Hi, our model-aircraft customers keep asking for a micro servo of our own, the small position-controlled kind that moves a rudder or a little robot's joint. Plan on 100,000 a year, at a factory cost of 4.50 dollars each. Our trade is small precision mouldings. Our finest gear hob is module 0.3, and assembly is by hand, so nothing that needs shims or matched parts.

It has to fit the trays people already have: a cut-out of 24 x 12.7 mm, notched at one end for the lead, and two 2 mm screws 29.2 mm apart on the centre line. At most 20 mm may hang below the tray's top face, and 34 mm is the limit from base to shaft end. It sells in the 12 g class, so 13.5 g with the lead is the ceiling. It must take the common 21-tooth horns, 4.9 mm over the teeth, with their 2 mm self-tapping screw. The receiver has a three-way socket of 2.54 mm pitch, gives 4.8 to 6 V and sends a 1 to 2 ms pulse at 50 Hz.

At 6 V I want 0.226 N m at stall, 500 degrees a second and 120 degrees of travel, drawing no more than 4.2 W at a standing stall. The usual job is 0.75 kg on a 10 mm horn, held for minutes in a closed fuselage, and it mustn't cook itself. People press horns on with a thumb, say 30 N, and twist them by hand, so it must come to a stop within 20 degrees past either end. IP42 is enough. Hobby shops should be able to replace what a crash usually breaks with just a small screwdriver.

---

## What the tray and the horn ask

A body of 23.5 x 12.2 mm leaves 0.25 mm a side in the cut-out. With 0.8 mm walls, the inside is 21.9 x 10.6 mm, so every wheel must stay near 10 mm across.

- Stall: 0.226 N m on a 10 mm horn is 22.6 N of side load.
- Usual job: 0.75 x 9.81 x 10 = 74 N mm, a third of stall.
- Speed: 500 degrees/s is 83.3 rpm.
- Heat: at stall, nearly all of the 4.2 W turns to heat in the motor.

## Fitting motor, sensor and gears into 12.2 mm

The motor is a flat-sided can, 10 x 8 x 12 mm. A 9 mm potentiometer senses the angle.

| Choice | Taken | Alternative | Why it loses |
|---|---|---|---|
| Motor | upright, beside the output | lying along the body | 12 can + 2.8 shaft + 9 sensor = 23.8 mm, against 21.9 inside |
| Reduction | four stages | three stages | 200:1 needs 5.85 a stage; 7:41 at module 0.4 needs 9.6 mm centres, and the wheel alone is over 16 mm across |
| Gear axes | two stacks, one on a pin, one on the output axis | a pin for each gear | extra pins must miss 10 mm wheels in a 10.6 mm room |
| Gears | moulded acetal | cut metal | stronger, but cutting every wheel works against 4.50 dollars |
| Lower output support | the potentiometer's shaft | second ball bearing | fits under 34 mm, but adds cost to a shaft that is there anyway |
| Middle case | extruded aluminium | moulded nylon | 4 W through 1 mm of nylon (0.3 W/m K) over 250 mm² costs about 50 K at stall, so the controller would have to cut the current sooner |
| | | die-cast aluminium | 1 degree of draft over 11.8 mm takes 0.2 mm from a 1 mm wall |

The axes stand in line: motor, 5.7 mm to the pin, 6.2 mm to the output. The pin's socket hangs between motor and potentiometer.

## A narrow window for the ratio

The motor gives 1.7 N mm and 18,000 rpm at 6 V. With 5.8 V left at its terminals, that is 1.64 N mm and 17,400 rpm. At an estimated 69% efficiency, torque needs 226 / (1.64 x 0.69) = 200:1. Speed allows 17,400 / 83.3 = 209:1 at most.

Stages of 7:31, 10:40, 9:31 and 7:23 give 200:1. A 10:47 first stage at module 0.2 would fit the same centres, but our hob stops at 0.3. Only the motor pinion is hobbed, so the moulded second stage can use module 0.25. The modules are 0.3, 0.25, 0.3 and 0.4; the faces grow from 0.8 to 4.4 mm with the load.

## Carrying 54 N through plastic teeth

At stall the last mesh carries 226 / 4.17 (base radius) = 54 N. I estimate 58 MPa at the tooth roots, against acetal's yield of about 65, with a higher local peak in the fillets. Full root fillets help, but the margin is thin, and gone when hot: at 60 °C acetal yields at about 45.

The 1 mm pin must be held at both ends. Held only in the deck, it would see 54 x 6.3 / 0.098 = 3,500 MPa. With its top seated in the gear cover, the span is 8.8 mm and the stress about 980 MPa, which hardened steel carries, yielding at roughly 1,500.

The output gear runs in one 5 x 8 x 2 ball bearing at the top and on the 1.2 mm potentiometer shaft below. With horn and tooth loads pulling the same way, the bearing sees about 65 N. When they oppose, the shaft's bush sees 31 N, and the shaft bends at 31 x 3.1 / 0.17 = 570 MPa. That calls for hard-drawn stainless steel.

A thumb's push goes from the output gear onto the shaft's end, through the potentiometer to the feet of its cradle, and through the deck to a ledge in the aluminium case. In the tray, the four case screws take it on to the tabs, 7.5 N each. The tightest spot is the shaft's end: 30 N on 0.59 mm² is 51 MPa on acetal.

## Stopping before the teeth run out

Only half of the output wheel ever meshes. The other half is solid and notched over 164 degrees. A 14 degree rib in the cover stops it at 75 degrees each way, 15 beyond the commanded travel and inside the potentiometer's 220 degrees.

## Pieces and how we make them

| Piece | Material | Process | What that asks of the shape |
|---|---|---|---|
| Middle case | aluminium 6063-T6 | extruded, sawn, milled, drilled, anodised | one constant section; the deck's seat is milled in afterwards |
| Gear cover | PA6-GF30 | injection moulded | parted at the tabs' underside; one core sets bearing and pin seats |
| Bottom cover | PA6-GF30 | injection moulded | parted at the rim, gate beside the lead |
| Deck | PA6-GF30 | injection moulded | pin and potentiometer seats in one cavity |
| Three compound gears, output gear | acetal (POM) | injection moulded | pin gates sunk in dimples |
| Motor pinion | brass C360 | turned, hobbed | bore to H9, as the rim is only 0.34 mm |
| Control board | FR4 | etched, placed, reflowed | parts on the side facing the bottom cover |
| Insulating pad | foam | die-cut | flat outline |
| Label | PET | die-cut | flat outline |

Bought: motor, potentiometer, bearing, 1 x 14 mm dowel pin, four 1.2 x 18 mm thread-forming screws, lead and plug.

## Wires that never move

The board lies under the potentiometer, on ledges of the bottom cover. Two legs of the deck press it down through the foam. It carries a controller, a 3.3 V regulator and a 1.8 A motor bridge. Two wires go to the motor and three to the potentiometer, long enough to solder outside the case and fold in. The three-core lead leaves through a notch, where a bead narrows the gap to 0.8 mm and pinches the 1 mm cores. No wire crosses a moving joint.

## Building it by hand, opening it with a screwdriver

1. Press the pin into the deck, bond in the potentiometer, and bond the deck into the case.
2. Press the pinion on the motor; bond the motor in from below, centred by its boss.
3. Drop in the first, second and third gears with grease.
4. Press the bearing on the output gear and push both onto the potentiometer's shaft.
5. Slip on the gear cover. The bearing has 0.02 mm of play in its seat, so it slips in without pressing on the gears.
6. Stick the pad on the board, solder the wires, fold the board in, fit the bottom cover and drive four screws. The label goes on last.

The moulded heights and the milled seat set the end float: gears of 2.1 and 6.5 mm stand in 8.8 mm, leaving 0.2 as drawn. The output gear's bearing has only 0.1 under the cover. For repair, four screws free the cover; the output gear pulls off the potentiometer's shaft and the other three lift out.

## Check against the brief

| Target | Verdict |
|---|---|
| Tray cut-out, screws at 29.2 mm | met: 23.5 x 12.2 body, 2.6 mm holes |
| 20 mm below the tray's top, 34 mm overall | met: 18 and 30.1 mm |
| 13.5 g | likely, but to be weighed: about 13 g with an estimated lead; the pieces come to 12, of which bought parts 5.7 and middle case 2.8 |
| Horn, plug, supply and pulse | met: 21 teeth, 4.9 mm, 1.6 mm screw hole; three-way 2.54 plug; board built for 4.8 to 6 V and the pulse |
| 0.226 N m, 500 degrees/s at 6 V | to be tested: both rest on the estimated losses, and the teeth have little margin at stall, so a stronger gear material comes first (see below) |
| 120 degrees, a stop within 20 past either end | met: stops at ±75 degrees, 15 past |
| 4.2 W at stall | not shown: with an assumed 5.8 V at the motor, 0.7 x 5.8 / 6 + 0.005 for the logic = 0.68 A, or 4.1 W, but a full 6 V gives 4.23, so the motor's supplier must agree a lower top limit for stall current; a reversal briefly draws 1.3 A |
| 0.75 kg held for minutes | strength met cold: 58 x 74 / 226 = 19 MPa at the tooth roots, against 65; creep when warm to be worked out, heating to be tested |
| 30 N push | met: 51 MPa at the worst place, against 65; potentiometer specified for 50 N |
| IP42 | to be tested; the gap round the shaft is 0.28 mm |
| Screwdriver repair | met for the four moulded gears, as we sell the spare output gear with its bearing on; motor and potentiometer are bonded in |
| Hand assembly without shims, hob of module 0.3 | hob met: the hobbed pinion is module 0.3; shims not ruled out: six sizes share the output's 0.1 mm of end float, so add up their tolerances and deepen the cover's bearing seat to suit |
| 100,000 a year | moulding and extrusion suit it; mould cavities and assembly hours are still to be worked out |
| 4.50 dollars | not costed; acetal gears, one ball bearing and an extruded case serve it, but quotes and labour must be added up before release |

The trade-offs are mine, but two hazards stay open. There is no clutch, so a hard knock or a long, hot stall can still strip teeth. All four moulded gears need a stronger material, as the last three stages are stressed about alike, or you would have to agree to less stall torque. A jammed rudder would keep about 4 W heating the motor in a closed fuselage, so the controller must halve the drive when a stall lasts, which isn't in the model yet. That would leave 113 N mm at 6 V and 90 at 4.8 V, against 74 for the usual job, and a quarter of the heat, about 1 W. The heating test has to set the delay and confirm the level, and full stall torque lasts only briefly. The servo holds only under power. At 4.8 V, stall torque falls to about 0.18 N m. The short teeth leave little overlap if the centres open, so the gear bores need about 0.01 mm and the deck's axles 0.02 mm, finer than general moulding. The bearing supplier must confirm 65 N, and the potentiometer's 31 N sideways.

design.py (build123d, millimetres) builds the pieces and their assembly, and ends with product, the parts list, where each made piece names the folder of its shop programs. Its other words: bodies: what moves as one, the first standing still; joins: how the copies of a body hold; joints: a tree, each at 0 in the pose drawn; couples: gears, screws, belts and cables; cables: drawn only; order: each copy with the way it comes from, and how far; show: about six seconds of the product at work; yearly: how many are made in a year; spec: the ratings, loads, sizes and flows of such a product; drives: what moves each axis; tools: tool points with their payload; tolerances: datums, sizes and fits that matter, by piece.

FILE: design.py
"""Micro servo, 12 g: POM gears, one ball bearing, aluminium middle case. The output is at +y, the motor at -y."""

import math
from collections import namedtuple

from build123d import *


# Case
LENGTH, WIDTH, CORNER = 23.5, 12.2, 0.7
BOTTOM_H, CASE_H = 3.9, 11.8
JOINT_Z = BOTTOM_H + CASE_H  # top face of the middle case: datum of the cover, the deck and the gears
WALL = 0.8
DRAFT, CORE_DRAFT = 1, 0.5
LEAD_IN, INSIDE_R = 0.15, 0.3
JOINT_CHAMFER = 0.1
SCREW_PITCH_X, SCREW_PITCH_Y = 9.3, 20.6
SCREW_D, SCREW_L, SCREW_THREAD_L, SCREW_LEAD = 1.2, 18, 4, 0.35
SCREW_HEAD_D, SCREW_HEAD_H, SCREW_EDGE = 2.3, 0.5, 0.2
CROSS_L, CROSS_FOOT_L, CROSS_W = 1.4, 0.4, 0.3  # cross recess PH000
SCREW_CLEAR_D, SCREW_PILOT_D, SCREW_PILOT_DEPTH, SCREW_BOSS_D = 1.4, 1.05, 3.6, 2.7

# Axes
OUTPUT_Y, GEAR_CENTRES = 5.6, 6.2
MOTOR_CENTRES = 5.7
PIN_Y = OUTPUT_Y - GEAR_CENTRES
MOTOR_Y = PIN_Y - MOTOR_CENTRES
TRAVEL = 120
STOP_TRAVEL = 150

# Gear cover, heights above the joint
TAB_LENGTH, TAB_Z, TAB_T, TAB_CORNER = 33.4, 2.3, 2.6, 1
TAB_TOP = TAB_Z + TAB_T
MOUNT_PITCH, MOUNT_D = 29.2, 2.6
RIDGE_Z, RIDGE_R, ROOF_ANGLE, ROOF_BLEND_R = 8.7, 1.5, 13.5, 8
EDGE_R, BLEND_R = 0.25, 0.15
BOSS_D, BOSS_TOP, BOSS_EDGE_R = 11.9, 11, 0.4
DISH_D, DISH_DEPTH, SHAFT_HOLE_D = 8.6, 0.1, 5.5
PIN_BOSS_D, PIN_BOSS_TOP = 5.1, 9.7
TIP_D, TIP_TOP, TIP_EDGE_R = 2.4, 11.2, 0.2
GATE_MARK_D, GATE_MARK_DEPTH = 1.5, 0.1
SEAM_Y, SEAM_STEP = -11, 0.15  # under the front tab, the skirt steps in
FRAME_Y, FRAME_W, FRAME_L, FRAME_R, FRAME_DEPTH = -6.9, 10.2, 7, 0.7, 0.25
LABEL_MARGIN, LABEL_T = 0.25, 0.15
WHEEL_POCKET_D, PINION_POCKET_D = 10.5, 4.1
RIB_T, HOLD_RIB_X = 0.8, 4.55
HOLD_RIB_Y = OUTPUT_Y - GEAR_CENTRES / 2
POST_X, POST_D, DOWEL_D, DOWEL_L = 3.9, 1.6, 1, 0.6  # two posts dowel the cover to the deck
STOP_R, STOP_ANGLE = 4.2, 14  # the stop is a rib on the wall of the wheel's pocket, below the bearing's seat
RELIEF_D, RELIEF_DEPTH = 7, 0.1  # clears the bearing's inner ring

# Middle case
BORE_W, NECK_W, WAIST_T = 10.2, 5.2, 1
PASSAGE_D = 1.3  # for the screws
CASE_PLAY = 0.1  # a side, round the motor
DECK_SEAT_W, DECK_SEAT_DEPTH = 10.6, 1.7  # milled into the top end
DECK_SEAT_L = 2 * OUTPUT_Y + DECK_SEAT_W

# Deck
DECK_T, DECK_PLAY = 0.8, 0.05
DECK_TOP = DECK_T - DECK_SEAT_DEPTH
GATE_RELIEF_L = 0.4  # the motor end is cut back, to leave room for the gate's scar
THRUST_D, THRUST_H = 2.2, 0.2  # under the first gear
SOCKET_D, SOCKET_H, SOCKET_DEPTH = 2.6, 2.8, 3
CRADLE_W, CRADLE_GAP, CRADLE_FOOT_T = 4.6, 5.6, 0.9  # two cheeks with feet carry the potentiometer
LEG_X, LEG_T, LEG_W = 3.9, 1, 1.8

# Gear train, 200:1. Shifts and faces even out the root stress in the last three stages.
Stage = namedtuple("Stage", "module pressure_angle pinion_teeth wheel_teeth shift pinion_d wheel_d centres face tip_clearance")
TIP_CLEARANCE, FIRST_TIP_CLEARANCE = 0.06, 0.08  # the first wheel's wide fillets need the deeper root
STAGES = [
    Stage(0.3, 20, 7, 31, 0.6, 2.94, 9.56, MOTOR_CENTRES, 0.8, FIRST_TIP_CLEARANCE),  # its pinion is hobbed
    Stage(0.25, 25, 10, 40, 0.35, 3.16, 10.16, GEAR_CENTRES, 0.8, TIP_CLEARANCE),
    Stage(0.3, 25, 9, 31, 0.6, 3.56, 9.98, GEAR_CENTRES, 1.8, TIP_CLEARANCE),
    Stage(0.4, 25, 7, 23, 0.45, 3.84, 10.12, GEAR_CENTRES, 4.4, TIP_CLEARANCE),
]
BACKLASH = 0.1  # in modules
GEAR_GAP, END_FLOAT = 0.25, 0.1
GEAR_FLOAT = 0.2  # end float of the compound gears, on the pin and on the potentiometer's shaft
RUNNING_PLAY, SEAT_PLAY = 0.03, 0.02  # on diameter: where a gear turns, and where a part slips into its seat
PIN_PRESS, KEY_PRESS = 0.01, 0.02  # tight: the pin in the deck, and the potentiometer's flat in the output gear
HUB_D, HUB_H = 2, 0.1
WEB_T, WEB_INNER_D, WEB_OUTER_D = 1.2, 4.4, 7
GATES, GATE_R, DIMPLE_D, DIMPLE_DEPTH = 3, 1.6, 1, 0.25  # the scars of the pin gates lie sunk in dimples
FACES = [stage.face for stage in STAGES]
WHEEL_Z = [DECK_TOP + THRUST_H + sum(FACES[:k]) + k * GEAR_GAP for k in range(5)]  # undersides of the four wheels and the bearing
BEARING_Z = WHEEL_Z[4]
PINION_L, PINION_BORE = 1.4, 1
PINION_Z = DECK_TOP + END_FLOAT
PIN_D, PIN_L = 1, 14
PIN_Z = WHEEL_Z[0] - SOCKET_DEPTH

# Output gear. The spline is the 21-tooth servo horn spline, with a hole for a 2 mm self-tapping horn screw.
SPLINE_TEETH, SPLINE_D, SPLINE_ROOT_D, SPLINE_L, SPLINE_TOP = 21, 4.9, 4.3, 3.1, 14.4
SPLINE_TOP_D, SPLINE_CHAMFER_ANGLE, SPLINE_CREST_ANGLE, SPLINE_CREST_H = 4.2, 40, 6, 0.07
HORN_HOLE_D = 1.6
HORN_HOLE_DEPTH = 5
SHOULDER_D, OUTPUT_WEB_T, OUTPUT_HUB_D, OUTPUT_RIM_D = 5.7, 1.8, 4.4, 6.6
SOLID_TEETH, STOP_PLAY = 12, 0.1  # the half of the wheel that never meshes is solid, and notched for the stop

# Ball bearing MR85
BEARING_BORE, BEARING_D, BEARING_W, BEARING_CHAMFER = 5, 8, 2, 0.08
INNER_RING_D, OUTER_RING_BORE = 6.2, 6.3
JOURNAL_D, CRUSH_RIBS, CRUSH_RIB_D, CRUSH = 4.95, 9, 0.8, 0.1  # ribs on the journal grip the inner ring, 0.1 tight on diameter

# Motor, size M10
MOTOR_D, MOTOR_FLATS, MOTOR_L, MOTOR_CAP_L = 10, 8, 12, 1.5
MOTOR_BOSS_D, MOTOR_BOSS_H, MOTOR_SHAFT_D, MOTOR_SHAFT_L = 4, 0.7, 1, 2.8
KNURL_D, KNURL_TEETH, KNURL_GROOVE_D = 1.05, 12, 0.18
MOTOR_TAG_PITCH, ARMATURE_D, ARMATURE_L, AIR_GAP = 4.6, 5.8, 8, 0.15
MOTOR_EDGE_R, MOTOR_CAP_STEP, MOTOR_END_BOSS_D, MOTOR_END_BOSS_H, POLE_SLOT_W = 0.3, 0.3, 2.8, 0.5, 0.7
SHAFT_FOOT, SHAFT_CHAMFER, SHAFT_PLAY = 1, 0.1, 0.01  # motor and potentiometer alike
TAG_W, TAG_T, TAG_L = 0.8, 0.2, 0.8  # solder tags
MOTOR_Z = JOINT_Z - DECK_SEAT_DEPTH  # it bears on the deck's underside

# Potentiometer. Its top is flush with the deck; the second gear rests on its collar, and the output gear on the end of its shaft.
POT_D, POT_FLATS, POT_H, POT_COLLAR_D = 9, 7.6, 4.5, 2.2
POT_SHAFT_D, POT_SHAFT_L, POT_FLAT, POT_FLAT_L = 1.2, 8.5, 0.9, 2.5
POT_TAG_PITCH, POT_TAG_Y, POT_CHAMFER = 1.4, -3.6, 0.15  # the middle tag is the wiper
POT_Z = JOINT_Z + DECK_TOP
POT_SOCKET_DEPTH = DECK_TOP + POT_SHAFT_L - WHEEL_Z[3]

# Bottom cover
RECESS_R, RECESS_H = 1.7, 0.6
FLOOR_T = 0.9
LEDGE_X, LEDGE_YS, PEG_H = 4.1, (0.2, 5.4), 0.5
MOTOR_REST_X, MOTOR_FLOAT = 3.6, 0.2

# Board and pad. The board's origin is on the output axis; its parts face the bottom cover.
BOARD_W, BOARD_L, BOARD_END_R, BOARD_T, BOARD_CORNER, BOARD_PLAY = 9, 11.5, 4.9, 0.8, 0.5, 0.1
WIRE_HOLE_D = 0.6
LEAD_PADS = [(-1.3, 3.1), (0, 3.1), (1.3, 3.1)]  # ground, supply, signal
MOTOR_HOLES = [(-3, 2.4), (3, 2.4)]
POT_HOLES = [(-2.8, -5.55), (-1.4, -5.55), (0, -5.55)]  # ground, wiper, 3.3 V, in the order of the tags
PAD_Y, PAD_L, PAD_T, PAD_CORNER, PAD_SQUEEZE = 5.2, 3.4, 2, 0.6, 0.65
POT_LOOP_Y = 8.4  # the potentiometer's wires are 21 long, and lie folded over the pad

# Lead, coiled behind the case, and its three-way servo plug of 2.54 pitch
CORE_D, MOTOR_WIRE_D, POT_WIRE_D = 1, 0.6, 0.5
NOTCH_W, NOTCH_H, GRIP_D, GRIP_H = 3.1, 1, 0.6, 0.2
PLUG_W, PLUG_L, PLUG_T, PLUG_PITCH, PLUG_KEY = 7.8, 14, 2.6, 2.54, 0.6
PLUG_ENTRY, PLUG_SOCKET, PLUG_WINDOW = (1.6, 2, 1.6), (0.9, 10, 0.9), (1.4, 2.5, 0.8)  # the three openings of each way
COIL_X, COIL_Y, COIL_R, COIL_TURNS, PLUG_ANGLE, PLUG_GAP = 12.2, 20, 5.5, 3, 15, 7

UP = (Align.CENTER, Align.CENTER, Align.MIN)
DOWN = (Align.CENTER, Align.CENTER, Align.MAX)
ROOF_SLOPE = math.tan(math.radians(ROOF_ANGLE))


def polar(radius, degrees):
    return radius * math.cos(math.radians(degrees)), radius * math.sin(math.radians(degrees))


def level(z, y=0):
    """A level sketch plane with its origin on the centre line."""
    return Plane((0, y, z), (1, 0, 0), (0, 0, 1))


def edges_at(part, z):
    """The edges that lie level at that height."""
    return [e for e in part.edges() if abs((e @ 0).Z - z) + abs((e @ 0.5).Z - z) + abs((e @ 1).Z - z) < 1e-4]


def screw_places():
    return GridLocations(SCREW_PITCH_X, SCREW_PITCH_Y, 2, 2)


def roof_z(y):
    return RIDGE_Z - abs(y - OUTPUT_Y) * ROOF_SLOPE


def frame_floor(z=0):
    """The plane of the label's seat."""
    return Plane((0, FRAME_Y, z + roof_z(FRAME_Y) - FRAME_DEPTH), (1, 0, 0), Vector(0, 0, 1).rotate(Axis.X, ROOF_ANGLE))


def involute(angle):
    return math.tan(angle) - angle


def fillet_end(root_r, base_r, half_gap):
    """The radius at which a full root fillet runs tangent into the flanks. half_gap is in radians at the base circle, below which a flank is radial."""
    fillet_r = root_r * math.sin(half_gap) / (1 - math.sin(half_gap))
    if fillet_r <= base_r * math.tan(half_gap):
        return fillet_r / math.tan(half_gap)
    for _ in range(20):  # on the involute, the gap widens as the fillet's centre rises
        fillet_r = base_r * (half_gap + involute(math.acos(base_r / (root_r + fillet_r))))
    return math.hypot(base_r, math.sqrt((root_r + fillet_r) ** 2 - base_r ** 2) - fillet_r)


def spur_outline(module, pressure_angle, teeth, shift, tip_r, root_r, backlash, first_tooth):
    """Involute teeth with full root fillets; one tooth points along first_tooth, in degrees."""
    pressure, pitch_r, step = math.radians(pressure_angle), module * teeth / 2, 360 / teeth
    thickness = module * (math.pi / 2 + 2 * shift * math.tan(pressure) - backlash)
    base_r, half_tooth = pitch_r * math.cos(pressure), thickness / (2 * pitch_r) + involute(pressure)
    form_r = fillet_end(root_r, base_r, math.pi / teeth - half_tooth)
    start_r = max(form_r, base_r)
    radii = [start_r + (tip_r - start_r) * (k / 4) ** 1.5 for k in range(5)]
    flank = [(r, math.degrees(half_tooth - involute(math.acos(base_r / r)))) for r in radii]
    foot, tip = flank[0][1], flank[-1][1]
    with BuildSketch() as outline:
        with BuildLine():
            for at in (first_tooth + k * step for k in range(teeth)):
                for side in (-1, 1):
                    Spline(*[polar(r, at + side * half) for r, half in flank])
                    if base_r > form_r:
                        Line(polar(form_r, at + side * foot), polar(base_r, at + side * foot))
                ThreePointArc(polar(tip_r, at - tip), polar(tip_r, at), polar(tip_r, at + tip))
                ThreePointArc(polar(form_r, at + foot), polar(root_r, at + step / 2), polar(form_r, at + step - foot))
        make_face()
    return outline.sketch


def pinion_outline(stage, toward):
    module, pressure_angle, teeth, _, shift, tip_d, wheel_d, centres, _, clearance = STAGES[stage]
    return spur_outline(module, pressure_angle, teeth, shift, tip_d / 2, centres - wheel_d / 2 - clearance, 0, toward)


def wheel_outline(stage, toward):
    """The wheel takes the backlash, and the shift that the centre distance leaves; a gap faces its pinion."""
    module, pressure_angle, small, teeth, pinion_shift, pinion_d, tip_d, centres, _, clearance = STAGES[stage]
    pressure = math.radians(pressure_angle)
    working = math.acos(module * (small + teeth) / 2 * math.cos(pressure) / centres)
    shift = (involute(working) - involute(pressure)) * (small + teeth) / (2 * math.tan(pressure)) - pinion_shift
    return spur_outline(module, pressure_angle, teeth, shift, tip_d / 2, centres - pinion_d / 2 - clearance, BACKLASH, toward + 180 / teeth)


def sector(inner_r, outer_r, degrees):
    """Part of a ring, centred on +y."""
    with BuildSketch() as ring:
        with BuildLine():
            inner = CenterArc((0, 0), inner_r, 90 - degrees / 2, degrees)
            outer = CenterArc((0, 0), outer_r, 90 - degrees / 2, degrees)
            Line(inner @ 0, outer @ 0)
            Line(inner @ 1, outer @ 1)
        make_face()
    return ring.sketch


def flatted_round(d, across_x, across_y):
    with BuildSketch() as outline:
        Circle(d / 2)
        Rectangle(across_x, across_y, mode=Mode.INTERSECT)
    return outline.sketch


def shaft_flat(d, across_flat):
    """The D section of the potentiometer's shaft, and of its socket."""
    with BuildSketch() as outline:
        Circle(d / 2)
        with Locations((0, across_flat - d / 2)):
            Rectangle(2 * d, d, align=(Align.CENTER, Align.MIN), mode=Mode.SUBTRACT)
    return outline.sketch


def cover_mouth():
    """The opening of both covers, between their four screw bosses."""
    with BuildSketch() as outline:
        Rectangle(WIDTH - 2 * WALL, LENGTH - 2 * WALL)
        with screw_places():
            Circle(SCREW_BOSS_D / 2, mode=Mode.SUBTRACT)
        fillet(outline.vertices(), INSIDE_R)
    return outline.sketch


def case_bore():
    """The hollow of the extrusion: motor pocket, neck, and the room for potentiometer and board."""
    waist_y = MOTOR_Y + MOTOR_FLATS / 2 + CASE_PLAY
    with BuildSketch() as outline:
        with Locations((0, MOTOR_Y)):
            add(flatted_round(MOTOR_D + 2 * CASE_PLAY, WIDTH, MOTOR_FLATS + 2 * CASE_PLAY))
        with Locations((0, waist_y)):
            Rectangle(NECK_W, 3 * WAIST_T)
        with Locations((0, OUTPUT_Y)):
            Rectangle(BORE_W, OUTPUT_Y - waist_y - WAIST_T, align=(Align.CENTER, Align.MAX))
            Circle(BORE_W / 2)
        fillet(outline.vertices().filter_by_position(Axis.Y, -LENGTH, 0), INSIDE_R)
    return outline.sketch


def deck_seat(grow=0):
    """The outline of the deck's seat in the middle case, grown all round."""
    with BuildSketch() as outline:
        SlotOverall(DECK_SEAT_L + 2 * grow, DECK_SEAT_W + 2 * grow, rotation=90)
    return outline.sketch


def dowel_places():
    return Locations((-POST_X, MOTOR_Y), (POST_X, MOTOR_Y))


def rib(x0, x1, y, z0, z1, draft=CORE_DRAFT):
    """A pair of cross ribs from x0 out to x1 on both sides, drafted from z0 toward z1."""
    with BuildPart() as pair:
        with BuildSketch(level(z0, y)):
            with GridLocations(x0 + x1, 0, 2, 1):
                Rectangle(x1 - x0, RIB_T)
        extrude(amount=z1 - z0, taper=draft)
    return pair.part


def crush_ribs(root_z):
    """A ring of round ribs that the bearing's inner ring flattens. Their upper ends are tapered as a lead-in."""
    with BuildPart() as ribs:
        with BuildSketch(level(root_z)):
            with PolarLocations((BEARING_BORE + CRUSH - CRUSH_RIB_D) / 2, CRUSH_RIBS, 90):
                Circle(CRUSH_RIB_D / 2)
        extrude(amount=BEARING_W)
        chamfer(edges_at(ribs, root_z + BEARING_W), LEAD_IN)
    return ribs.part


def gate_dimples():
    """Three dimples in the underside of a moulded gear."""
    with BuildPart() as dimples:
        with PolarLocations(GATE_R, GATES):
            Cone(DIMPLE_D / 2, DIMPLE_D / 2 - DIMPLE_DEPTH / 2, DIMPLE_DEPTH, align=UP)
    return dimples.part


def roof_outline(drop=0):
    """Side view of the gear cover: pitched both ways from the output axis, and running out into the front tab."""
    foot_y = OUTPUT_Y - (RIDGE_Z - TAB_TOP) / ROOF_SLOPE
    top = [(LENGTH, roof_z(LENGTH)), (OUTPUT_Y, RIDGE_Z), (foot_y, TAB_TOP), (-LENGTH, TAB_TOP)]
    with BuildSketch() as outline:
        Polygon((-LENGTH, -1), (LENGTH, -1), *[(y, z - drop) for y, z in top], align=None)
        fillet(outline.vertices().sort_by_distance((foot_y, TAB_TOP - drop))[0], ROOF_BLEND_R)
        fillet(outline.vertices().sort_by(Axis.Y)[-1], RIDGE_R)
    return outline.sketch


def round_boss(y, d, top, edge_r):
    with BuildPart() as boss:
        with BuildSketch(level(TAB_TOP + 1, y)):
            Circle(d / 2)
        extrude(amount=top - TAB_TOP - 1, taper=CORE_DRAFT)
        fillet(boss.edges().sort_by(Axis.Z)[-1], edge_r)
    return boss.part


def skirt_outline():
    """The gear cover below its tabs."""
    with BuildSketch() as outline:
        RectangleRounded(WIDTH, LENGTH, CORNER)
        with Locations((0, SEAM_Y)):
            Rectangle(2 * WIDTH, LENGTH, align=(Align.CENTER, Align.MAX), mode=Mode.SUBTRACT)
        with Locations((0, -LENGTH / 4)):
            RectangleRounded(WIDTH - 2 * SEAM_STEP, LENGTH / 2, CORNER - SEAM_STEP)
    return outline.sketch


def gear_cover_posts():
    """Two tongues centre the cover in the case, and two posts dowel it to the deck"""
    foot_z = DECK_TOP + DECK_PLAY
    with BuildPart() as posts:
        with Locations((0, 0, foot_z)):
            with dowel_places():
                Cone(POST_D / 2, POST_D / 2 + TAB_TOP * math.tan(math.radians(CORE_DRAFT)), TAB_TOP + DECK_T, align=UP)
                Cylinder(DOWEL_D / 2, DOWEL_L, align=DOWN)
        chamfer(edges_at(posts, foot_z - DOWEL_L), LEAD_IN)
        add(rib(HOLD_RIB_X, DECK_SEAT_W / 2 - DECK_PLAY, HOLD_RIB_Y, 0, foot_z))
    return posts.part


def gear_cover_skin():
    """The outside of the gear cover, solid. It parts at the tabs' underside."""
    with BuildPart() as rear_tab:
        with BuildSketch(level(TAB_Z, TAB_LENGTH / 4)):
            RectangleRounded(WIDTH, TAB_LENGTH / 2, TAB_CORNER)
        extrude(amount=TAB_T, taper=DRAFT)
        fillet(rear_tab.edges().group_by(Axis.Z)[-1], EDGE_R)
    with BuildPart() as skin:
        with BuildSketch(level(TAB_Z, (LENGTH - TAB_LENGTH) / 4)) as plan:
            Rectangle(WIDTH, (LENGTH + TAB_LENGTH) / 2)
            fillet(plan.vertices().group_by(Axis.Y)[0], TAB_CORNER)
            fillet(plan.vertices().group_by(Axis.Y)[-1], CORNER)
        extrude(amount=RIDGE_Z, taper=DRAFT)
        with BuildSketch(Plane.YZ):
            add(roof_outline())
        extrude(amount=WIDTH, both=True, mode=Mode.INTERSECT)
        top_edges = [e for e in skin.edges() if e.bounding_box().min.Z > TAB_TOP - EDGE_R]
        fillet([e for e in top_edges if abs(e.center().X) > 1 or abs(e.center().Y) > LENGTH / 2 - EDGE_R], EDGE_R)
        add(rear_tab.part)
        with BuildSketch(level(TAB_Z)):
            add(skirt_outline())
        extrude(amount=-TAB_Z, taper=CORE_DRAFT)
        chamfer(edges_at(skin, 0), JOINT_CHAMFER)
        add(round_boss(OUTPUT_Y, BOSS_D, BOSS_TOP, BOSS_EDGE_R) + round_boss(PIN_Y, PIN_BOSS_D, PIN_BOSS_TOP, BOSS_EDGE_R))
        fillet(skin.edges(Select.NEW), BLEND_R)
        with Locations((0, OUTPUT_Y, BOSS_TOP - DISH_DEPTH)):
            Cylinder(DISH_D / 2, 1, align=UP, mode=Mode.SUBTRACT)
        add(round_boss(PIN_Y, TIP_D, TIP_TOP, TIP_EDGE_R))
        fillet(skin.edges(Select.NEW), BLEND_R)
        with Locations((0, PIN_Y, TIP_TOP)):
            Cone(GATE_MARK_D / 2 - GATE_MARK_DEPTH, GATE_MARK_D / 2, GATE_MARK_DEPTH, align=DOWN, mode=Mode.SUBTRACT)
        with BuildSketch(frame_floor()):
            RectangleRounded(FRAME_W, FRAME_L, FRAME_R)
        extrude(amount=1, dir=(0, 0, 1), mode=Mode.SUBTRACT)
        fillet(skin.edges(Select.NEW), BLEND_R)
        with BuildSketch(level(TAB_TOP)):
            with GridLocations(0, MOUNT_PITCH, 1, 2):
                Circle(MOUNT_D / 2)
        extrude(amount=-TAB_T, taper=CORE_DRAFT, mode=Mode.SUBTRACT)
        fillet([e for e in edges_at(skin, TAB_TOP) if e.is_closed], BLEND_R)
        with Locations((0, OUTPUT_Y, BEARING_Z + BEARING_W + END_FLOAT + RELIEF_DEPTH)):
            Cylinder(SHAFT_HOLE_D / 2, 1, align=UP, mode=Mode.SUBTRACT)
    return skin.part


def gear_cover_room():
    """The hollow of the gear cover, with bearing seat, stop, pin seat and screw pilots"""
    with BuildPart() as room:
        with BuildSketch():
            add(cover_mouth())
        extrude(amount=RIDGE_Z, taper=CORE_DRAFT)
        with BuildSketch(Plane.YZ):
            add(roof_outline(WALL + FRAME_DEPTH))
        extrude(amount=WIDTH, both=True, mode=Mode.INTERSECT)
        for x, y in ((HOLD_RIB_X, HOLD_RIB_Y), (POST_X, MOTOR_Y)):
            add(rib(x, WIDTH / 2, y, 0, RIDGE_Z, -CORE_DRAFT), mode=Mode.SUBTRACT)
        for y, d in ((OUTPUT_Y, WHEEL_POCKET_D), (PIN_Y, PINION_POCKET_D)):
            with BuildSketch(level(WHEEL_Z[3], y)):
                Circle(d / 2)
            extrude(amount=BEARING_Z - WHEEL_Z[3], taper=CORE_DRAFT)
        with BuildSketch(level(BEARING_Z, OUTPUT_Y)):
            add(sector(STOP_R, BOSS_D / 2, STOP_ANGLE))
        extrude(amount=WHEEL_Z[3] - BEARING_Z, taper=CORE_DRAFT, mode=Mode.SUBTRACT)
        with Locations((0, OUTPUT_Y, BEARING_Z)):  # the outer ring slips in, so closing the cover doesn't press on the gears
            Cylinder((BEARING_D + SEAT_PLAY) / 2, BEARING_W + END_FLOAT, align=UP)
            Cone(BEARING_D / 2 + LEAD_IN, (BEARING_D + SEAT_PLAY) / 2, 2 * LEAD_IN, align=UP)
            Cylinder(RELIEF_D / 2, BEARING_W + END_FLOAT + RELIEF_DEPTH, align=UP)
        with Locations((0, PIN_Y, BEARING_Z)):
            Cylinder((PIN_D + SEAT_PLAY) / 2, PIN_Z + PIN_L + 2 * END_FLOAT - BEARING_Z, align=UP)
            Cone(PIN_D / 2 + LEAD_IN, (PIN_D + SEAT_PLAY) / 2, 2 * LEAD_IN, align=UP)
        with screw_places():
            Cylinder(SCREW_PILOT_D / 2, SCREW_PILOT_DEPTH, align=UP)
            Cone(SCREW_CLEAR_D / 2, SCREW_PILOT_D / 2, SCREW_LEAD, align=UP)
    return room.part


def make_gear_cover():
    with BuildPart() as cover:
        add(gear_cover_skin())
        add(gear_cover_room(), mode=Mode.SUBTRACT)
        add(gear_cover_posts())
    return cover.part


def make_label():
    with BuildPart() as label:
        with BuildSketch():
            RectangleRounded(FRAME_W - 2 * LABEL_MARGIN, FRAME_L - 2 * LABEL_MARGIN, FRAME_R - LABEL_MARGIN)
        extrude(amount=LABEL_T)
    return label.part


def case_profile():
    with BuildSketch() as profile:
        RectangleRounded(WIDTH, LENGTH, CORNER)
        add(case_bore(), mode=Mode.SUBTRACT)
    return profile.sketch


def make_middle_case():
    with BuildPart() as case:
        with BuildSketch():
            add(case_profile())
            with screw_places():
                Circle(PASSAGE_D / 2, mode=Mode.SUBTRACT)
        extrude(amount=CASE_H)
        ends = case.faces().filter_by(Plane.XY)
        chamfer([edge for end in ends for edge in end.outer_wire().edges()], JOINT_CHAMFER)
        with BuildSketch(level(CASE_H)):
            add(deck_seat())
        extrude(amount=-DECK_SEAT_DEPTH, mode=Mode.SUBTRACT)
        with BuildSketch(level(CASE_H)):  # its lead-in
            add(deck_seat(LEAD_IN))
        extrude(amount=-2 * LEAD_IN, taper=45, mode=Mode.SUBTRACT)
    return case.part


def bottom_cover_skin():
    """The outside of the bottom cover, solid, with a recess for each screw head."""
    with BuildPart() as skin:
        with BuildSketch(level(BOTTOM_H)):
            RectangleRounded(WIDTH, LENGTH, CORNER)
        extrude(amount=-BOTTOM_H, taper=DRAFT)
        fillet(skin.edges().group_by(Axis.Z)[0], EDGE_R)
        with BuildSketch():
            with GridLocations(SCREW_PITCH_X + 2 * RECESS_R, SCREW_PITCH_Y + 2 * RECESS_R, 2, 2):
                RectangleRounded(4 * RECESS_R, 4 * RECESS_R, RECESS_R)
        extrude(amount=RECESS_H, mode=Mode.SUBTRACT)
    return skin.part


def make_bottom_cover():
    motor_end = MOTOR_Z - MOTOR_L - MOTOR_FLOAT
    with BuildPart() as room:
        with BuildSketch(level(BOTTOM_H)):
            add(cover_mouth())
        extrude(amount=FLOOR_T - BOTTOM_H, taper=CORE_DRAFT)
        fillet(edges_at(room, FLOOR_T), EDGE_R)
        with screw_places():
            Cylinder(RECESS_R + WALL, RECESS_H + WALL, align=UP, mode=Mode.SUBTRACT)
        with BuildSketch(level(motor_end, MOTOR_Y)):
            add(flatted_round(MOTOR_D + 2 * CASE_PLAY, WIDTH, MOTOR_FLATS + 2 * CASE_PLAY))
        extrude(amount=BOTTOM_H - motor_end)
        add(rib(MOTOR_REST_X, WIDTH / 2, MOTOR_Y, 0, motor_end), mode=Mode.SUBTRACT)
        for y in LEDGE_YS:
            add(rib(LEDGE_X, WIDTH / 2, y, 0, BOTTOM_H), mode=Mode.SUBTRACT)
    with BuildPart() as cover:
        add(bottom_cover_skin())
        add(room.part, mode=Mode.SUBTRACT)
        peg_w = (BORE_W - BOARD_W) / 2 - 2 * BOARD_PLAY
        for y in LEDGE_YS:  # pegs centre the cover in the case, and the board between them
            with BuildSketch(level(BOTTOM_H, y)):
                with GridLocations((BORE_W + BOARD_W) / 2, 0, 2, 1):
                    Rectangle(peg_w, RIB_T - BOARD_PLAY)
            extrude(amount=PEG_H, taper=3 * DRAFT)
        with screw_places():
            Cylinder(SCREW_CLEAR_D / 2, BOTTOM_H, align=UP, mode=Mode.SUBTRACT)
        with Locations((0, LENGTH / 2, BOTTOM_H)):  # the lead's exit
            Box(NOTCH_W, 3 * WALL, NOTCH_H, align=DOWN, mode=Mode.SUBTRACT)
        with Locations((0, LENGTH / 2 - WALL / 2, BOTTOM_H - NOTCH_H + GRIP_H - GRIP_D / 2)):  # a bead pinches the lead against the case
            Cylinder(GRIP_D / 2, NOTCH_W, rotation=(0, 90, 0))
    return cover.part


def potentiometer_pocket():
    """The room that the potentiometer drops into, down to the feet of its cradle."""
    with BuildPart() as pocket:
        with BuildSketch(level(DECK_TOP, OUTPUT_Y)):
            add(flatted_round(POT_D + SEAT_PLAY, POT_FLATS + SEAT_PLAY, POT_D + 1))
        extrude(amount=-POT_H)
    return pocket.part


def make_deck():
    """Carries all three axes. It is bonded into the middle case, on whose ledge it takes the push on the spline"""
    cradle_z = DECK_TOP - POT_H - CRADLE_FOOT_T
    with BuildPart() as deck:
        with BuildSketch(level(-DECK_SEAT_DEPTH)):
            add(deck_seat(-DECK_PLAY))
            with Locations((0, GATE_RELIEF_L - DECK_SEAT_L / 2)):
                Rectangle(WIDTH, 1, align=(Align.CENTER, Align.MAX), mode=Mode.SUBTRACT)
        extrude(amount=DECK_T)
        with BuildSketch(level(-DECK_SEAT_DEPTH, OUTPUT_Y)):
            add(flatted_round(BORE_W - 2 * CASE_PLAY, WIDTH, CRADLE_W))
            Rectangle(CRADLE_GAP, 2 * CRADLE_W, mode=Mode.SUBTRACT)
        extrude(amount=cradle_z + DECK_SEAT_DEPTH, taper=CORE_DRAFT)
        with BuildSketch(level(cradle_z, OUTPUT_Y)):  # the legs hold the board down
            with GridLocations(2 * LEG_X, 0, 2, 1):
                Rectangle(LEG_T, LEG_W)
        extrude(amount=BOTTOM_H + BOARD_T + PAD_T - PAD_SQUEEZE - JOINT_Z - cradle_z, taper=CORE_DRAFT)
        add(potentiometer_pocket(), mode=Mode.SUBTRACT)
        with BuildSketch(level(-DECK_SEAT_DEPTH, PIN_Y)):
            Circle(SOCKET_D / 2)
        extrude(amount=-SOCKET_H, taper=DRAFT)
        with Locations((0, PIN_Y, WHEEL_Z[0])):
            Cylinder(THRUST_D / 2, THRUST_H, align=DOWN)
            Cylinder((PIN_D - PIN_PRESS) / 2, SOCKET_DEPTH, align=DOWN, mode=Mode.SUBTRACT)
            Cone((PIN_D - PIN_PRESS) / 2, PIN_D / 2 + LEAD_IN, LEAD_IN, align=DOWN, mode=Mode.SUBTRACT)
        with Locations((0, MOTOR_Y, -DECK_SEAT_DEPTH)):
            Cylinder((MOTOR_BOSS_D + SEAT_PLAY) / 2, DECK_T, align=UP, mode=Mode.SUBTRACT)
            Cone(MOTOR_BOSS_D / 2 + LEAD_IN, (MOTOR_BOSS_D + SEAT_PLAY) / 2, LEAD_IN, align=UP, mode=Mode.SUBTRACT)
        with BuildSketch(level(DECK_TOP)):
            with dowel_places():
                Circle((DOWEL_D + DECK_PLAY) / 2)
        extrude(amount=-DECK_T, mode=Mode.SUBTRACT)
    return deck.part


def compound_gear(stage, height, axle_d, wheel_toward):
    """The wheel of one stage under the pinion of the next, with a thrust hub on top"""
    face, bore_r = FACES[stage], (axle_d + RUNNING_PLAY) / 2
    with BuildPart() as gear:
        extrude(wheel_outline(stage, wheel_toward), amount=face)
        with BuildSketch(level(face)):
            add(pinion_outline(stage + 1, 90 if stage != 1 else -90))
        extrude(amount=height - face - HUB_H)
        with Locations((0, 0, height)):
            Cylinder(HUB_D / 2, HUB_H, align=DOWN)
        if face > WEB_T:
            with BuildSketch(level(face)):
                Circle(WEB_OUTER_D / 2)
                Circle(WEB_INNER_D / 2, mode=Mode.SUBTRACT)
            extrude(amount=WEB_T - face, taper=5 * DRAFT, mode=Mode.SUBTRACT)
            fillet(edges_at(gear, WEB_T), INSIDE_R)
        Cylinder(bore_r, height, align=UP, mode=Mode.SUBTRACT)
        Cone(bore_r + LEAD_IN, bore_r, LEAD_IN, align=UP, mode=Mode.SUBTRACT)
        add(gate_dimples(), mode=Mode.SUBTRACT)
    return gear.part


def make_first_gear():
    return compound_gear(0, WHEEL_Z[2] - WHEEL_Z[0], PIN_D, -90)


def make_second_gear():
    return compound_gear(1, WHEEL_Z[3] - WHEEL_Z[1] - GEAR_FLOAT, POT_SHAFT_D, -90)


def make_third_gear():
    return compound_gear(2, WHEEL_Z[4] - WHEEL_Z[2] - GEAR_FLOAT, PIN_D, 90)


def spline_outline():
    step, crest, shoulder_r = 360 / SPLINE_TEETH, SPLINE_CREST_ANGLE / 2, SPLINE_D / 2 - SPLINE_CREST_H
    with BuildSketch() as outline:
        with BuildLine():
            for at in (90 + k * step for k in range(SPLINE_TEETH)):
                tooth = ThreePointArc(polar(shoulder_r, at - crest), polar(SPLINE_D / 2, at), polar(shoulder_r, at + crest))
                Line(polar(SPLINE_ROOT_D / 2, at - step / 2), tooth @ 0)
                Line(tooth @ 1, polar(SPLINE_ROOT_D / 2, at + step / 2))
        make_face()
    return outline.sketch


def make_output_gear():
    face, top = FACES[3], SPLINE_TOP - WHEEL_Z[3]
    key_z, socket_r = POT_SOCKET_DEPTH - POT_FLAT_L, POT_SHAFT_D / 2
    with BuildPart() as spline:
        with BuildSketch(level(top)):
            add(spline_outline())
        extrude(amount=-SPLINE_L)
        with Locations((0, 0, top)):
            Cone(SPLINE_TOP_D / 2 + top * math.tan(math.radians(SPLINE_CHAMFER_ANGLE)), SPLINE_TOP_D / 2, top, align=DOWN, mode=Mode.INTERSECT)
    with BuildPart() as gear:
        with BuildSketch():
            add(wheel_outline(3, -90))
            add(sector(OUTPUT_RIM_D / 2, STAGES[3].wheel_d / 2, SOLID_TEETH * 360 / STAGES[3].wheel_teeth))
            add(sector(STOP_R - STOP_PLAY, BOSS_D / 2, STOP_TRAVEL + STOP_ANGLE), mode=Mode.SUBTRACT)
        extrude(amount=face)
        with BuildSketch():  # cored from below
            Circle(OUTPUT_RIM_D / 2)
            Circle(OUTPUT_HUB_D / 2, mode=Mode.SUBTRACT)
        extrude(amount=face - OUTPUT_WEB_T, taper=3 * DRAFT, mode=Mode.SUBTRACT)
        fillet(edges_at(gear, face - OUTPUT_WEB_T), INSIDE_R)
        add(gate_dimples(), mode=Mode.SUBTRACT)
        with Locations((0, 0, face)):
            Cylinder(SHOULDER_D / 2, GEAR_GAP, align=UP)
            Cylinder(JOURNAL_D / 2, top - SPLINE_L - face, align=UP)
        add(crush_ribs(face + GEAR_GAP))
        add(spline.part)
        with Locations((0, 0, top)):
            Cylinder(HORN_HOLE_D / 2, HORN_HOLE_DEPTH, align=DOWN, mode=Mode.SUBTRACT)
        Cylinder(socket_r, key_z, align=UP, mode=Mode.SUBTRACT)  # the socket is tight on the potentiometer's flat, and bottoms on its shaft
        Cone(socket_r + LEAD_IN, socket_r, LEAD_IN, align=UP, mode=Mode.SUBTRACT)
        with BuildSketch(level(key_z)):
            add(shaft_flat(POT_SHAFT_D - KEY_PRESS, POT_FLAT - KEY_PRESS))
        extrude(amount=POT_FLAT_L, mode=Mode.SUBTRACT)
    return gear.part


def make_motor_pinion():
    with BuildPart() as pinion:
        extrude(pinion_outline(0, 0), amount=PINION_L)
        Cylinder(PINION_BORE / 2, PINION_L, align=UP, mode=Mode.SUBTRACT)
    return pinion.part


def board_outline():
    with BuildSketch() as outline:
        add(flatted_round(2 * BOARD_END_R, BOARD_W, BOARD_L))
        Rectangle(BOARD_W, BOARD_L - BOARD_END_R, align=(Align.CENTER, Align.MAX))
        fillet(outline.vertices().group_by(Axis.Y)[0], BOARD_CORNER)
    return outline.sketch


def make_control_board():
    with BuildPart() as board:
        with BuildSketch():
            add(board_outline())
            with Locations(*MOTOR_HOLES, *POT_HOLES):
                Circle(WIRE_HOLE_D / 2, mode=Mode.SUBTRACT)
        extrude(amount=BOARD_T)
    return board.part


def make_insulating_pad():
    """Self-adhesive foam on the board's back, at its free thickness; the deck's legs squeeze it."""
    with BuildPart() as pad:
        with BuildSketch():
            RectangleRounded(BOARD_W, PAD_L, PAD_CORNER)
        extrude(amount=PAD_T)
    return pad.part


def make_motor():
    with BuildPart() as motor:
        extrude(flatted_round(MOTOR_D, MOTOR_D + 1, MOTOR_FLATS), amount=MOTOR_CAP_L - MOTOR_L)
        fillet(motor.edges().group_by(Axis.Z)[-1], MOTOR_EDGE_R)
        extrude(flatted_round(MOTOR_D - MOTOR_CAP_STEP, MOTOR_D, MOTOR_FLATS - MOTOR_CAP_STEP), amount=-MOTOR_L)
        Cylinder(MOTOR_BOSS_D / 2, MOTOR_BOSS_H, align=UP)
        with Locations((0, 0, -MOTOR_L)):
            Cylinder(MOTOR_END_BOSS_D / 2, MOTOR_END_BOSS_H, align=DOWN)
            with GridLocations(MOTOR_TAG_PITCH, 0, 2, 1):
                Box(TAG_T, TAG_W, TAG_L, align=DOWN)
        with Locations((0, 0, SHAFT_FOOT - MOTOR_L)):
            Cylinder(MOTOR_SHAFT_D / 2 + SHAFT_PLAY, MOTOR_L, align=UP, mode=Mode.SUBTRACT)
        with Locations((0, 0, -MOTOR_L / 2)):
            Cylinder(ARMATURE_D / 2 + AIR_GAP, ARMATURE_L + 2 * AIR_GAP, mode=Mode.SUBTRACT)
    return motor.part


def make_motor_rotor():
    with BuildPart() as rotor:
        with Locations((0, 0, SHAFT_FOOT - MOTOR_L)):
            Cylinder(MOTOR_SHAFT_D / 2, MOTOR_L - SHAFT_FOOT + MOTOR_SHAFT_L, align=UP)
        chamfer(rotor.edges().sort_by(Axis.Z)[-1], SHAFT_CHAMFER)
        with BuildSketch(level(DECK_SEAT_DEPTH + PINION_Z)):  # straight knurl under the pinion
            Circle(KNURL_D / 2)
            with PolarLocations(KNURL_D / 2, KNURL_TEETH):
                Circle(KNURL_GROOVE_D / 2, mode=Mode.SUBTRACT)
        extrude(amount=PINION_L)
        with BuildSketch(level(-MOTOR_L / 2)):  # three poles
            Circle(ARMATURE_D / 2)
            with PolarLocations(ARMATURE_D / 2, 3):
                Rectangle(ARMATURE_D / 2, POLE_SLOT_W, mode=Mode.SUBTRACT)
        extrude(amount=ARMATURE_L / 2, both=True)
    return rotor.part


def make_potentiometer():
    with BuildPart() as pot:
        extrude(flatted_round(POT_D, POT_FLATS, POT_D + 1), amount=-POT_H)
        chamfer(pot.edges().group_by(Axis.Z)[0], POT_CHAMFER)
        Cylinder(POT_COLLAR_D / 2, WHEEL_Z[1] - DECK_TOP, align=UP)
        with Locations((0, POT_TAG_Y, -POT_H)):
            with GridLocations(POT_TAG_PITCH, 0, 3, 1):
                Box(TAG_W, TAG_T, TAG_L, align=DOWN)
        with Locations((0, 0, SHAFT_FOOT - POT_H)):
            Cylinder(POT_SHAFT_D / 2 + SHAFT_PLAY, POT_H + POT_SHAFT_L, align=UP, mode=Mode.SUBTRACT)
    return pot.part


def make_potentiometer_shaft():
    with BuildPart() as shaft:
        with Locations((0, 0, SHAFT_FOOT - POT_H)):
            Cylinder(POT_SHAFT_D / 2, POT_H - SHAFT_FOOT + POT_SHAFT_L - POT_FLAT_L, align=UP)
        extrude(shaft_flat(POT_SHAFT_D, POT_FLAT), amount=POT_SHAFT_L)
        chamfer(shaft.edges().group_by(Axis.Z)[-1], SHAFT_CHAMFER)
    return shaft.part


def bearing_ring(bore, d):
    with BuildPart() as ring:
        Cylinder(d / 2, BEARING_W, align=UP)
        Cylinder(bore / 2, BEARING_W, align=UP, mode=Mode.SUBTRACT)
        chamfer(ring.edges().filter_by(GeomType.CIRCLE), BEARING_CHAMFER)
    return ring.part


def make_bearing_outer_ring():
    return bearing_ring(OUTER_RING_BORE, BEARING_D)


def make_bearing_inner_ring():
    return bearing_ring(BEARING_BORE, INNER_RING_D)


def make_gear_pin():
    with BuildPart() as pin:
        Cylinder(PIN_D / 2, PIN_L, align=UP)
        chamfer(pin.edges().filter_by(GeomType.CIRCLE), PIN_D / 10)
    return pin.part


def make_case_screw():
    with BuildPart() as screw:
        Cylinder(SCREW_HEAD_D / 2, SCREW_HEAD_H, align=UP)
        fillet(screw.edges().sort_by(Axis.Z)[-1], SCREW_EDGE)
        Cylinder(SCREW_D / 2, SCREW_L, align=DOWN)
        chamfer(screw.edges().sort_by(Axis.Z)[0], SCREW_EDGE)
        for angle in (0, 90):
            with BuildSketch(Plane.XZ.rotated((0, 0, angle))):
                Polygon((-CROSS_L / 2, SCREW_HEAD_H), (-CROSS_FOOT_L / 2, 0), (CROSS_FOOT_L / 2, 0), (CROSS_L / 2, SCREW_HEAD_H), align=None)
            extrude(amount=CROSS_W / 2, both=True, mode=Mode.SUBTRACT)
    return screw.part


def make_plug():
    """Three-way servo plug, keyed by two chamfers. The lead enters at y = 0, the mouth faces -y."""
    with BuildPart() as plug:
        Box(PLUG_W, PLUG_L, PLUG_T, align=(Align.CENTER, Align.MAX, Align.MIN))
        chamfer(plug.edges().filter_by(Axis.Y).group_by(Axis.Z)[-1], PLUG_KEY)
        for y, z, size in ((0, PLUG_T / 2, PLUG_ENTRY), (-PLUG_L, PLUG_T / 2, PLUG_SOCKET), (-PLUG_L / 2, 0, PLUG_WINDOW)):
            with Locations((0, y, z)):
                with GridLocations(PLUG_PITCH, 0, 3, 1):
                    Box(*size, mode=Mode.SUBTRACT)
    return plug.part

# The lead leaves its coil at a tangent and runs straight into the plug.
PLUG_PLACE = Location((COIL_X, COIL_Y, 0), (0, 0, -PLUG_ANGLE)) * Location((COIL_R, -PLUG_GAP, 0))

if __name__ == "__main__":
    case_screw = make_case_screw()
    assembly = Compound(children=[
        Location((0, 0, BOTTOM_H)) * make_middle_case(),  # Middle case-1
        Location((0, 0, JOINT_Z)) * make_gear_cover(),  # Gear cover-1
        Location((0, 0, 0)) * make_bottom_cover(),  # Bottom cover-1
        Location(frame_floor(JOINT_Z)) * make_label(),  # Label-1
        Location((0, 0, JOINT_Z)) * make_deck(),  # Deck-1
        Location((0, PIN_Y, JOINT_Z + PIN_Z)) * make_gear_pin(),  # Gear pin-1
        Location((0, MOTOR_Y, MOTOR_Z)) * make_motor(),  # Motor-1
        Location((0, MOTOR_Y, MOTOR_Z)) * make_motor_rotor(),  # Motor rotor-1
        Location((0, MOTOR_Y, JOINT_Z + PINION_Z), (0, 0, 90)) * make_motor_pinion(),  # Motor pinion-1
        Location((0, PIN_Y, JOINT_Z + WHEEL_Z[0])) * make_first_gear(),  # First gear-1
        Location((0, OUTPUT_Y, JOINT_Z + WHEEL_Z[1])) * make_second_gear(),  # Second gear-1
        Location((0, PIN_Y, JOINT_Z + WHEEL_Z[2])) * make_third_gear(),  # Third gear-1
        Location((0, OUTPUT_Y, JOINT_Z + WHEEL_Z[3])) * make_output_gear(),  # Output gear-1
        Location((0, OUTPUT_Y, JOINT_Z + BEARING_Z)) * make_bearing_inner_ring(),  # Bearing inner ring-1
        Location((0, OUTPUT_Y, JOINT_Z + BEARING_Z)) * make_bearing_outer_ring(),  # Bearing outer ring-1
        Location((0, OUTPUT_Y, POT_Z)) * make_potentiometer(),  # Potentiometer-1
        Location((0, OUTPUT_Y, POT_Z)) * make_potentiometer_shaft(),  # Potentiometer shaft-1
        Location((0, PAD_Y, BOTTOM_H + BOARD_T)) * make_insulating_pad(),  # Insulating pad-1
        Location((0, OUTPUT_Y, BOTTOM_H + BOARD_T), (0, 180, 0)) * make_control_board(),  # Control board-1
        *[place * Location((0, 0, RECESS_H), (180, 0, 0)) * case_screw for place in screw_places()],  # Case screw
        PLUG_PLACE * make_plug(),  # Plug-1
    ])


def on_case(point, way):
    return ["case", list(point), list(way)]


def on_board(at, z):
    """Where a wire's hole or pad lies in the product: the board is turned over."""
    return -at[0], OUTPUT_Y + at[1], z


def lead_core(k, colour):
    """Flat from its pad on the board, through the notch, round the coil and into the plug."""
    side, z = 1 - k, BOTTOM_H - CORE_D / 2
    points = [on_case(on_board(LEAD_PADS[k], z), (0, 1, 0)), on_case((side * CORE_D, LENGTH / 2 - WALL, z), (0, 1, 0)), on_case((side * CORE_D, LENGTH / 2 + 0.5, z), (0, 1, 0))]
    first, steps = 135, 8 * COIL_TURNS + 3
    for step in range(steps + 1):
        angle = first - (first + 360 * COIL_TURNS + PLUG_ANGLE) * step / steps
        x, y = polar(COIL_R - side * CORE_D, angle)
        points.append(on_case((COIL_X + x, COIL_Y + y, PLUG_T / 2 + (steps - step) * CORE_D / 7.5), (*polar(1, angle - 90), 0)))
    end = PLUG_PLACE * Location((-side * PLUG_PITCH, -0.9, PLUG_T / 2))
    return {"d": CORE_D, "finish": colour, "through": [*points, on_case(end.position, (*polar(1, -90 - PLUG_ANGLE), 0))]}


def motor_wire(k, colour):
    """Along the floor of the bottom cover to the far end of the board, so that the board can be lifted out."""
    z = MOTOR_Z - MOTOR_L - TAG_L / 2
    tag, (x, y, _) = ((0.5 - k) * MOTOR_TAG_PITCH, MOTOR_Y + TAG_W / 2, z), on_board(MOTOR_HOLES[k], BOTTOM_H)
    rise = BOTTOM_H - z
    return {"d": MOTOR_WIRE_D, "finish": colour, "through": [on_case(tag, (0, 1, 0)), on_case((x, y - rise, z), (0, 1, 0)), on_case((x, y, BOTTOM_H), (0, 0, 1))]}


def pot_wire(k, colour):
    """From tag k to hole k, in a hairpin that unfolds when the board is lifted out."""
    tag_x, upper, lower = (1 - k) * POT_TAG_PITCH, POT_Z - POT_H - TAG_L / 3, BOTTOM_H + BOARD_T + PAD_T + POT_WIRE_D / 2
    x, y, z = on_board(POT_HOLES[k], BOTTOM_H + BOARD_T)
    return {"d": POT_WIRE_D, "finish": colour, "through": [
        on_case((tag_x, OUTPUT_Y + POT_TAG_Y + TAG_T / 2, upper), (0, 1, 0)),
        on_case((tag_x, POT_LOOP_Y, upper), (0, 1, 0)),
        on_case((tag_x, POT_LOOP_Y + (upper - lower) / 2, (upper + lower) / 2), (0, 0, -1)),
        on_case((tag_x, POT_LOOP_Y, lower), (0, -1, 0)),
        on_case((x, y + lower - z, lower), (0, -1, 0)),
        on_case((x, y, z), (0, 0, -1)),
    ]}


def gear_hinge(name, y, z):
    return {"name": name, "type": "hinge", "on": "case", "moves": name, "at": [0, y, JOINT_Z + z], "axis": [0, 0, 1]}


def mesh(stage, pinion_body, wheel_body, pinion, wheel):
    return {"follows": pinion_body, "drive": wheel_body, "ratio": -STAGES[stage].wheel_teeth / STAGES[stage].pinion_teeth, "between": [pinion, wheel]}


MOTOR = f"brushed iron-core DC motor M10, 10 x 8 x 12, 6 V, 18000 rpm, 1.7 mN m and 0.7 A at stall, 1 mm shaft knurled to {KNURL_D}"
POTENTIOMETER = "servo potentiometer 5 kohm, 9 mm, 220 degrees, wiper on the middle tag, flatted 1.2 shaft of hard-drawn stainless steel for 50 N of push"
BEARING = "ball bearing MR85, 5 x 8 x 2"
SCREWS = [f"Case screw-{k}" for k in range(1, 5)]
ABOVE, BELOW = [0, 0, 1], [0, 0, -1]

product = {
    "name": "Micro servo, 12 g, with aluminium middle case",
    "yearly": 100000,
    "pieces": {
        "Middle case": {"folder": "middle_case", "material": "aluminium 6063-T6", "finish": "anodised aluminium"},
        "Gear cover": {"folder": "gear_cover", "material": "PA6-GF30", "finish": "#2b292e plastic"},
        "Bottom cover": {"folder": "bottom_cover", "material": "PA6-GF30", "finish": "#2b292e plastic"},
        "Deck": {"folder": "deck", "material": "PA6-GF30", "finish": "#2b292e plastic"},
        "Label": {"folder": "label", "material": "PET", "finish": "#8e8d96 plastic"},
        "Motor pinion": {"folder": "motor_pinion", "material": "brass C360", "finish": "brass"},
        "First gear": {"folder": "first_gear", "material": "acetal (POM)", "finish": "white plastic"},
        "Second gear": {"folder": "second_gear", "material": "acetal (POM)", "finish": "white plastic"},
        "Third gear": {"folder": "third_gear", "material": "acetal (POM)", "finish": "white plastic"},
        "Output gear": {"folder": "output_gear", "material": "acetal (POM)", "finish": "#232125 plastic"},
        "Control board": {"folder": "control_board", "material": "FR4", "finish": "green plastic"},
        "Insulating pad": {"folder": "insulating_pad", "material": "foam", "finish": "dark grey foam"},
        "Motor": {"bought": MOTOR, "material": "steel", "finish": "zinc steel", "grams": 2.8},
        "Motor rotor": {"bought": MOTOR, "material": "steel", "finish": "steel", "grams": 0.8},
        "Potentiometer": {"bought": POTENTIOMETER, "material": "PBT-GF30", "finish": "black plastic", "grams": 0.6},
        "Potentiometer shaft": {"bought": POTENTIOMETER, "material": "stainless steel 301", "finish": "steel", "grams": 0.11},
        "Bearing outer ring": {"bought": BEARING, "material": "bearing steel 100Cr6", "finish": "steel", "grams": 0.16},
        "Bearing inner ring": {"bought": BEARING, "material": "bearing steel 100Cr6", "finish": "steel", "grams": 0.09},
        "Gear pin": {"bought": "dowel pin ISO 8734, 1 x 14, hardened and ground", "material": "bearing steel 100Cr6", "finish": "steel", "grams": 0.09},
        "Case screw": {"bought": "precision thread-forming screw 1.2 x 18, low pan head, cross recess PH000", "material": "steel", "finish": "blackened steel", "grams": 0.17,
                       "threads": [{"male": True, "d": SCREW_D, "pitch": -SCREW_LEAD, "from": [0, 0, SCREW_THREAD_L - SCREW_L], "to": [0, 0, -SCREW_L]}]},
        "Plug": {"bought": "power and signal plug, servo type, 3-way, 2.54 pitch, keyed, 6 V DC 3 A", "material": "PBT", "finish": "black plastic", "grams": 0.4},
    },
    "bodies": {
        "case": ["Middle case-1"],
        "output": ["Output gear-1", "Bearing inner ring-1", "Potentiometer shaft-1"],
        "third gear": ["Third gear-1"],
        "second gear": ["Second gear-1"],
        "first gear": ["First gear-1"],
        "rotor": ["Motor rotor-1", "Motor pinion-1"],
    },
    "joins": [
        ["Motor pinion-1", "Motor rotor-1", "press"],
        ["Bearing inner ring-1", "Output gear-1", "press"],
        ["Gear pin-1", "Deck-1", "press"],
        ["Potentiometer shaft-1", "Output gear-1", "press"],
        ["Deck-1", "Middle case-1", "glue"],
        ["Motor-1", "Middle case-1", "glue"],
        ["Potentiometer-1", "Deck-1", "glue"],
        ["Insulating pad-1", "Control board-1", "glue"],
        ["Label-1", "Gear cover-1", "glue"],
    ],
    "joints": [
        {**gear_hinge("output", OUTPUT_Y, BEARING_Z), "range": [-TRAVEL / 2, TRAVEL / 2]},
        gear_hinge("third gear", PIN_Y, WHEEL_Z[2]),
        gear_hinge("second gear", OUTPUT_Y, WHEEL_Z[1]),
        gear_hinge("first gear", PIN_Y, WHEEL_Z[0]),
        gear_hinge("rotor", MOTOR_Y, PINION_Z),
    ],
    "couples": [
        mesh(3, "third gear", "output", "Third gear-1", "Output gear-1"),
        mesh(2, "second gear", "third gear", "Second gear-1", "Third gear-1"),
        mesh(1, "first gear", "second gear", "First gear-1", "Second gear-1"),
        mesh(0, "rotor", "first gear", "Motor pinion-1", "First gear-1"),
    ],
    # With 5.8 V left at the motor, 200:1 at 69% gives 0.226 N m at stall and 60 degrees in 0.12 s.
    # The working load is a third of stall.
    "drives": [{"joint": "output", "by": ["Motor-1", "Motor rotor-1"], "rated": 0.075, "peak": 0.226, "speed": 500, "brake": False}],
    "tools": [{"on": "Output gear-1", "at": [0, OUTPUT_Y, JOINT_Z + SPLINE_TOP], "payload_kg": 0.75}],
    # Supply rail: 4.8 to 6 V from the receiver, 0.7 A at stall, on the red and brown cores; the orange core brings the command pulse.
    # Logic rail: 3.3 V, 5 mA, from regulator U2, for controller U1, the logic of U3 and the potentiometer.
    # Motor: H-bridge U3 (1.8 A, with dead time, overcurrent and thermal shutdown), over the red and black wires; reversing at speed draws 1.3 A.
    # Potentiometer: its end tags to ground (black) and 3.3 V (red), its middle tag, the wiper (white), to U1's converter.
    # There is no brake, fan or stop button: the bridge lets go when the pulses cease.
    "cables": [
        *[lead_core(k, colour) for k, colour in enumerate(("brown plastic", "red plastic", "orange plastic"))],
        *[motor_wire(k, colour) for k, colour in enumerate(("red plastic", "black plastic"))],
        *[pot_wire(k, colour) for k, colour in enumerate(("black plastic", "white plastic", "red plastic"))],
    ],
    "order": [
        {"put": ["Middle case-1"]},
        {"group": "deck", "steps": [
            {"put": ["Deck-1"]},
            {"put": ["Gear pin-1"], "from": ABOVE, "travel": 4},
            {"put": ["Potentiometer-1", "Potentiometer shaft-1"], "from": ABOVE, "travel": 7},  # its three wires are already on its tags
        ]},
        {"put": ["@deck"], "from": ABOVE, "travel": 11},
        {"group": "motor", "steps": [
            {"put": ["Motor-1", "Motor rotor-1"]},  # its two wires are already on its tags
            {"put": ["Motor pinion-1"], "from": ABOVE, "travel": 3},
        ]},
        {"put": ["@motor"], "from": BELOW, "travel": 14},  # from here on the case stands in a nest that clears the motor's end and the wires
        {"put": ["First gear-1"], "from": ABOVE, "travel": 12},  # teeth, axles and the gap round the shaft are greased; the grease is not listed
        {"put": ["Second gear-1"], "from": ABOVE, "travel": 11},
        {"put": ["Third gear-1"], "from": ABOVE, "travel": 10},
        {"group": "output", "steps": [
            {"put": ["Output gear-1"]},
            {"put": ["Bearing inner ring-1", "Bearing outer ring-1"], "from": ABOVE, "travel": 8},
        ]},
        {"put": ["@output"], "from": ABOVE, "travel": 8},
        {"put": ["Gear cover-1"], "from": ABOVE, "travel": 17},
        {"put": ["Plug-1"], "from": ABOVE, "travel": 5},  # it comes crimped to the lead, which is soldered to the loose board
        {"group": "board", "steps": [
            {"put": ["Control board-1"]},
            {"put": ["Insulating pad-1"], "from": ABOVE, "travel": 3},
        ]},
        {"put": ["@board"], "from": BELOW, "travel": 4},  # the servo now lies on its tabs; the five wires are soldered outside the case, and folded in
        {"put": ["Bottom cover-1"], "from": BELOW, "travel": 5},
        {"put": SCREWS, "from": BELOW, "travel": 20},
        {"put": ["Label-1"], "from": ABOVE, "travel": 7},
    ],
    "show": [
        {"move": {"output": TRAVEL / 2}, "seconds": 1.2},
        {"move": {"output": -TRAVEL / 2}, "seconds": 2},
        {"move": {"output": TRAVEL / 4}, "seconds": 1.5},
        {"move": {"output": 0}, "seconds": 1},
    ],
    # The pinion's bore is held close, so that it grips the low knurl.
    "tolerances": {"Motor pinion": {"features": [{"at": [0, 0, PINION_L / 2], "d": PINION_BORE, "size": "H9"}]}},
    "spec": {
        "grams": 12, "volts": 6, "watts": 4.2, "ip": 42,
        "loads": [{"joint": "output", "newton_metres": 0.226}],
    },
}
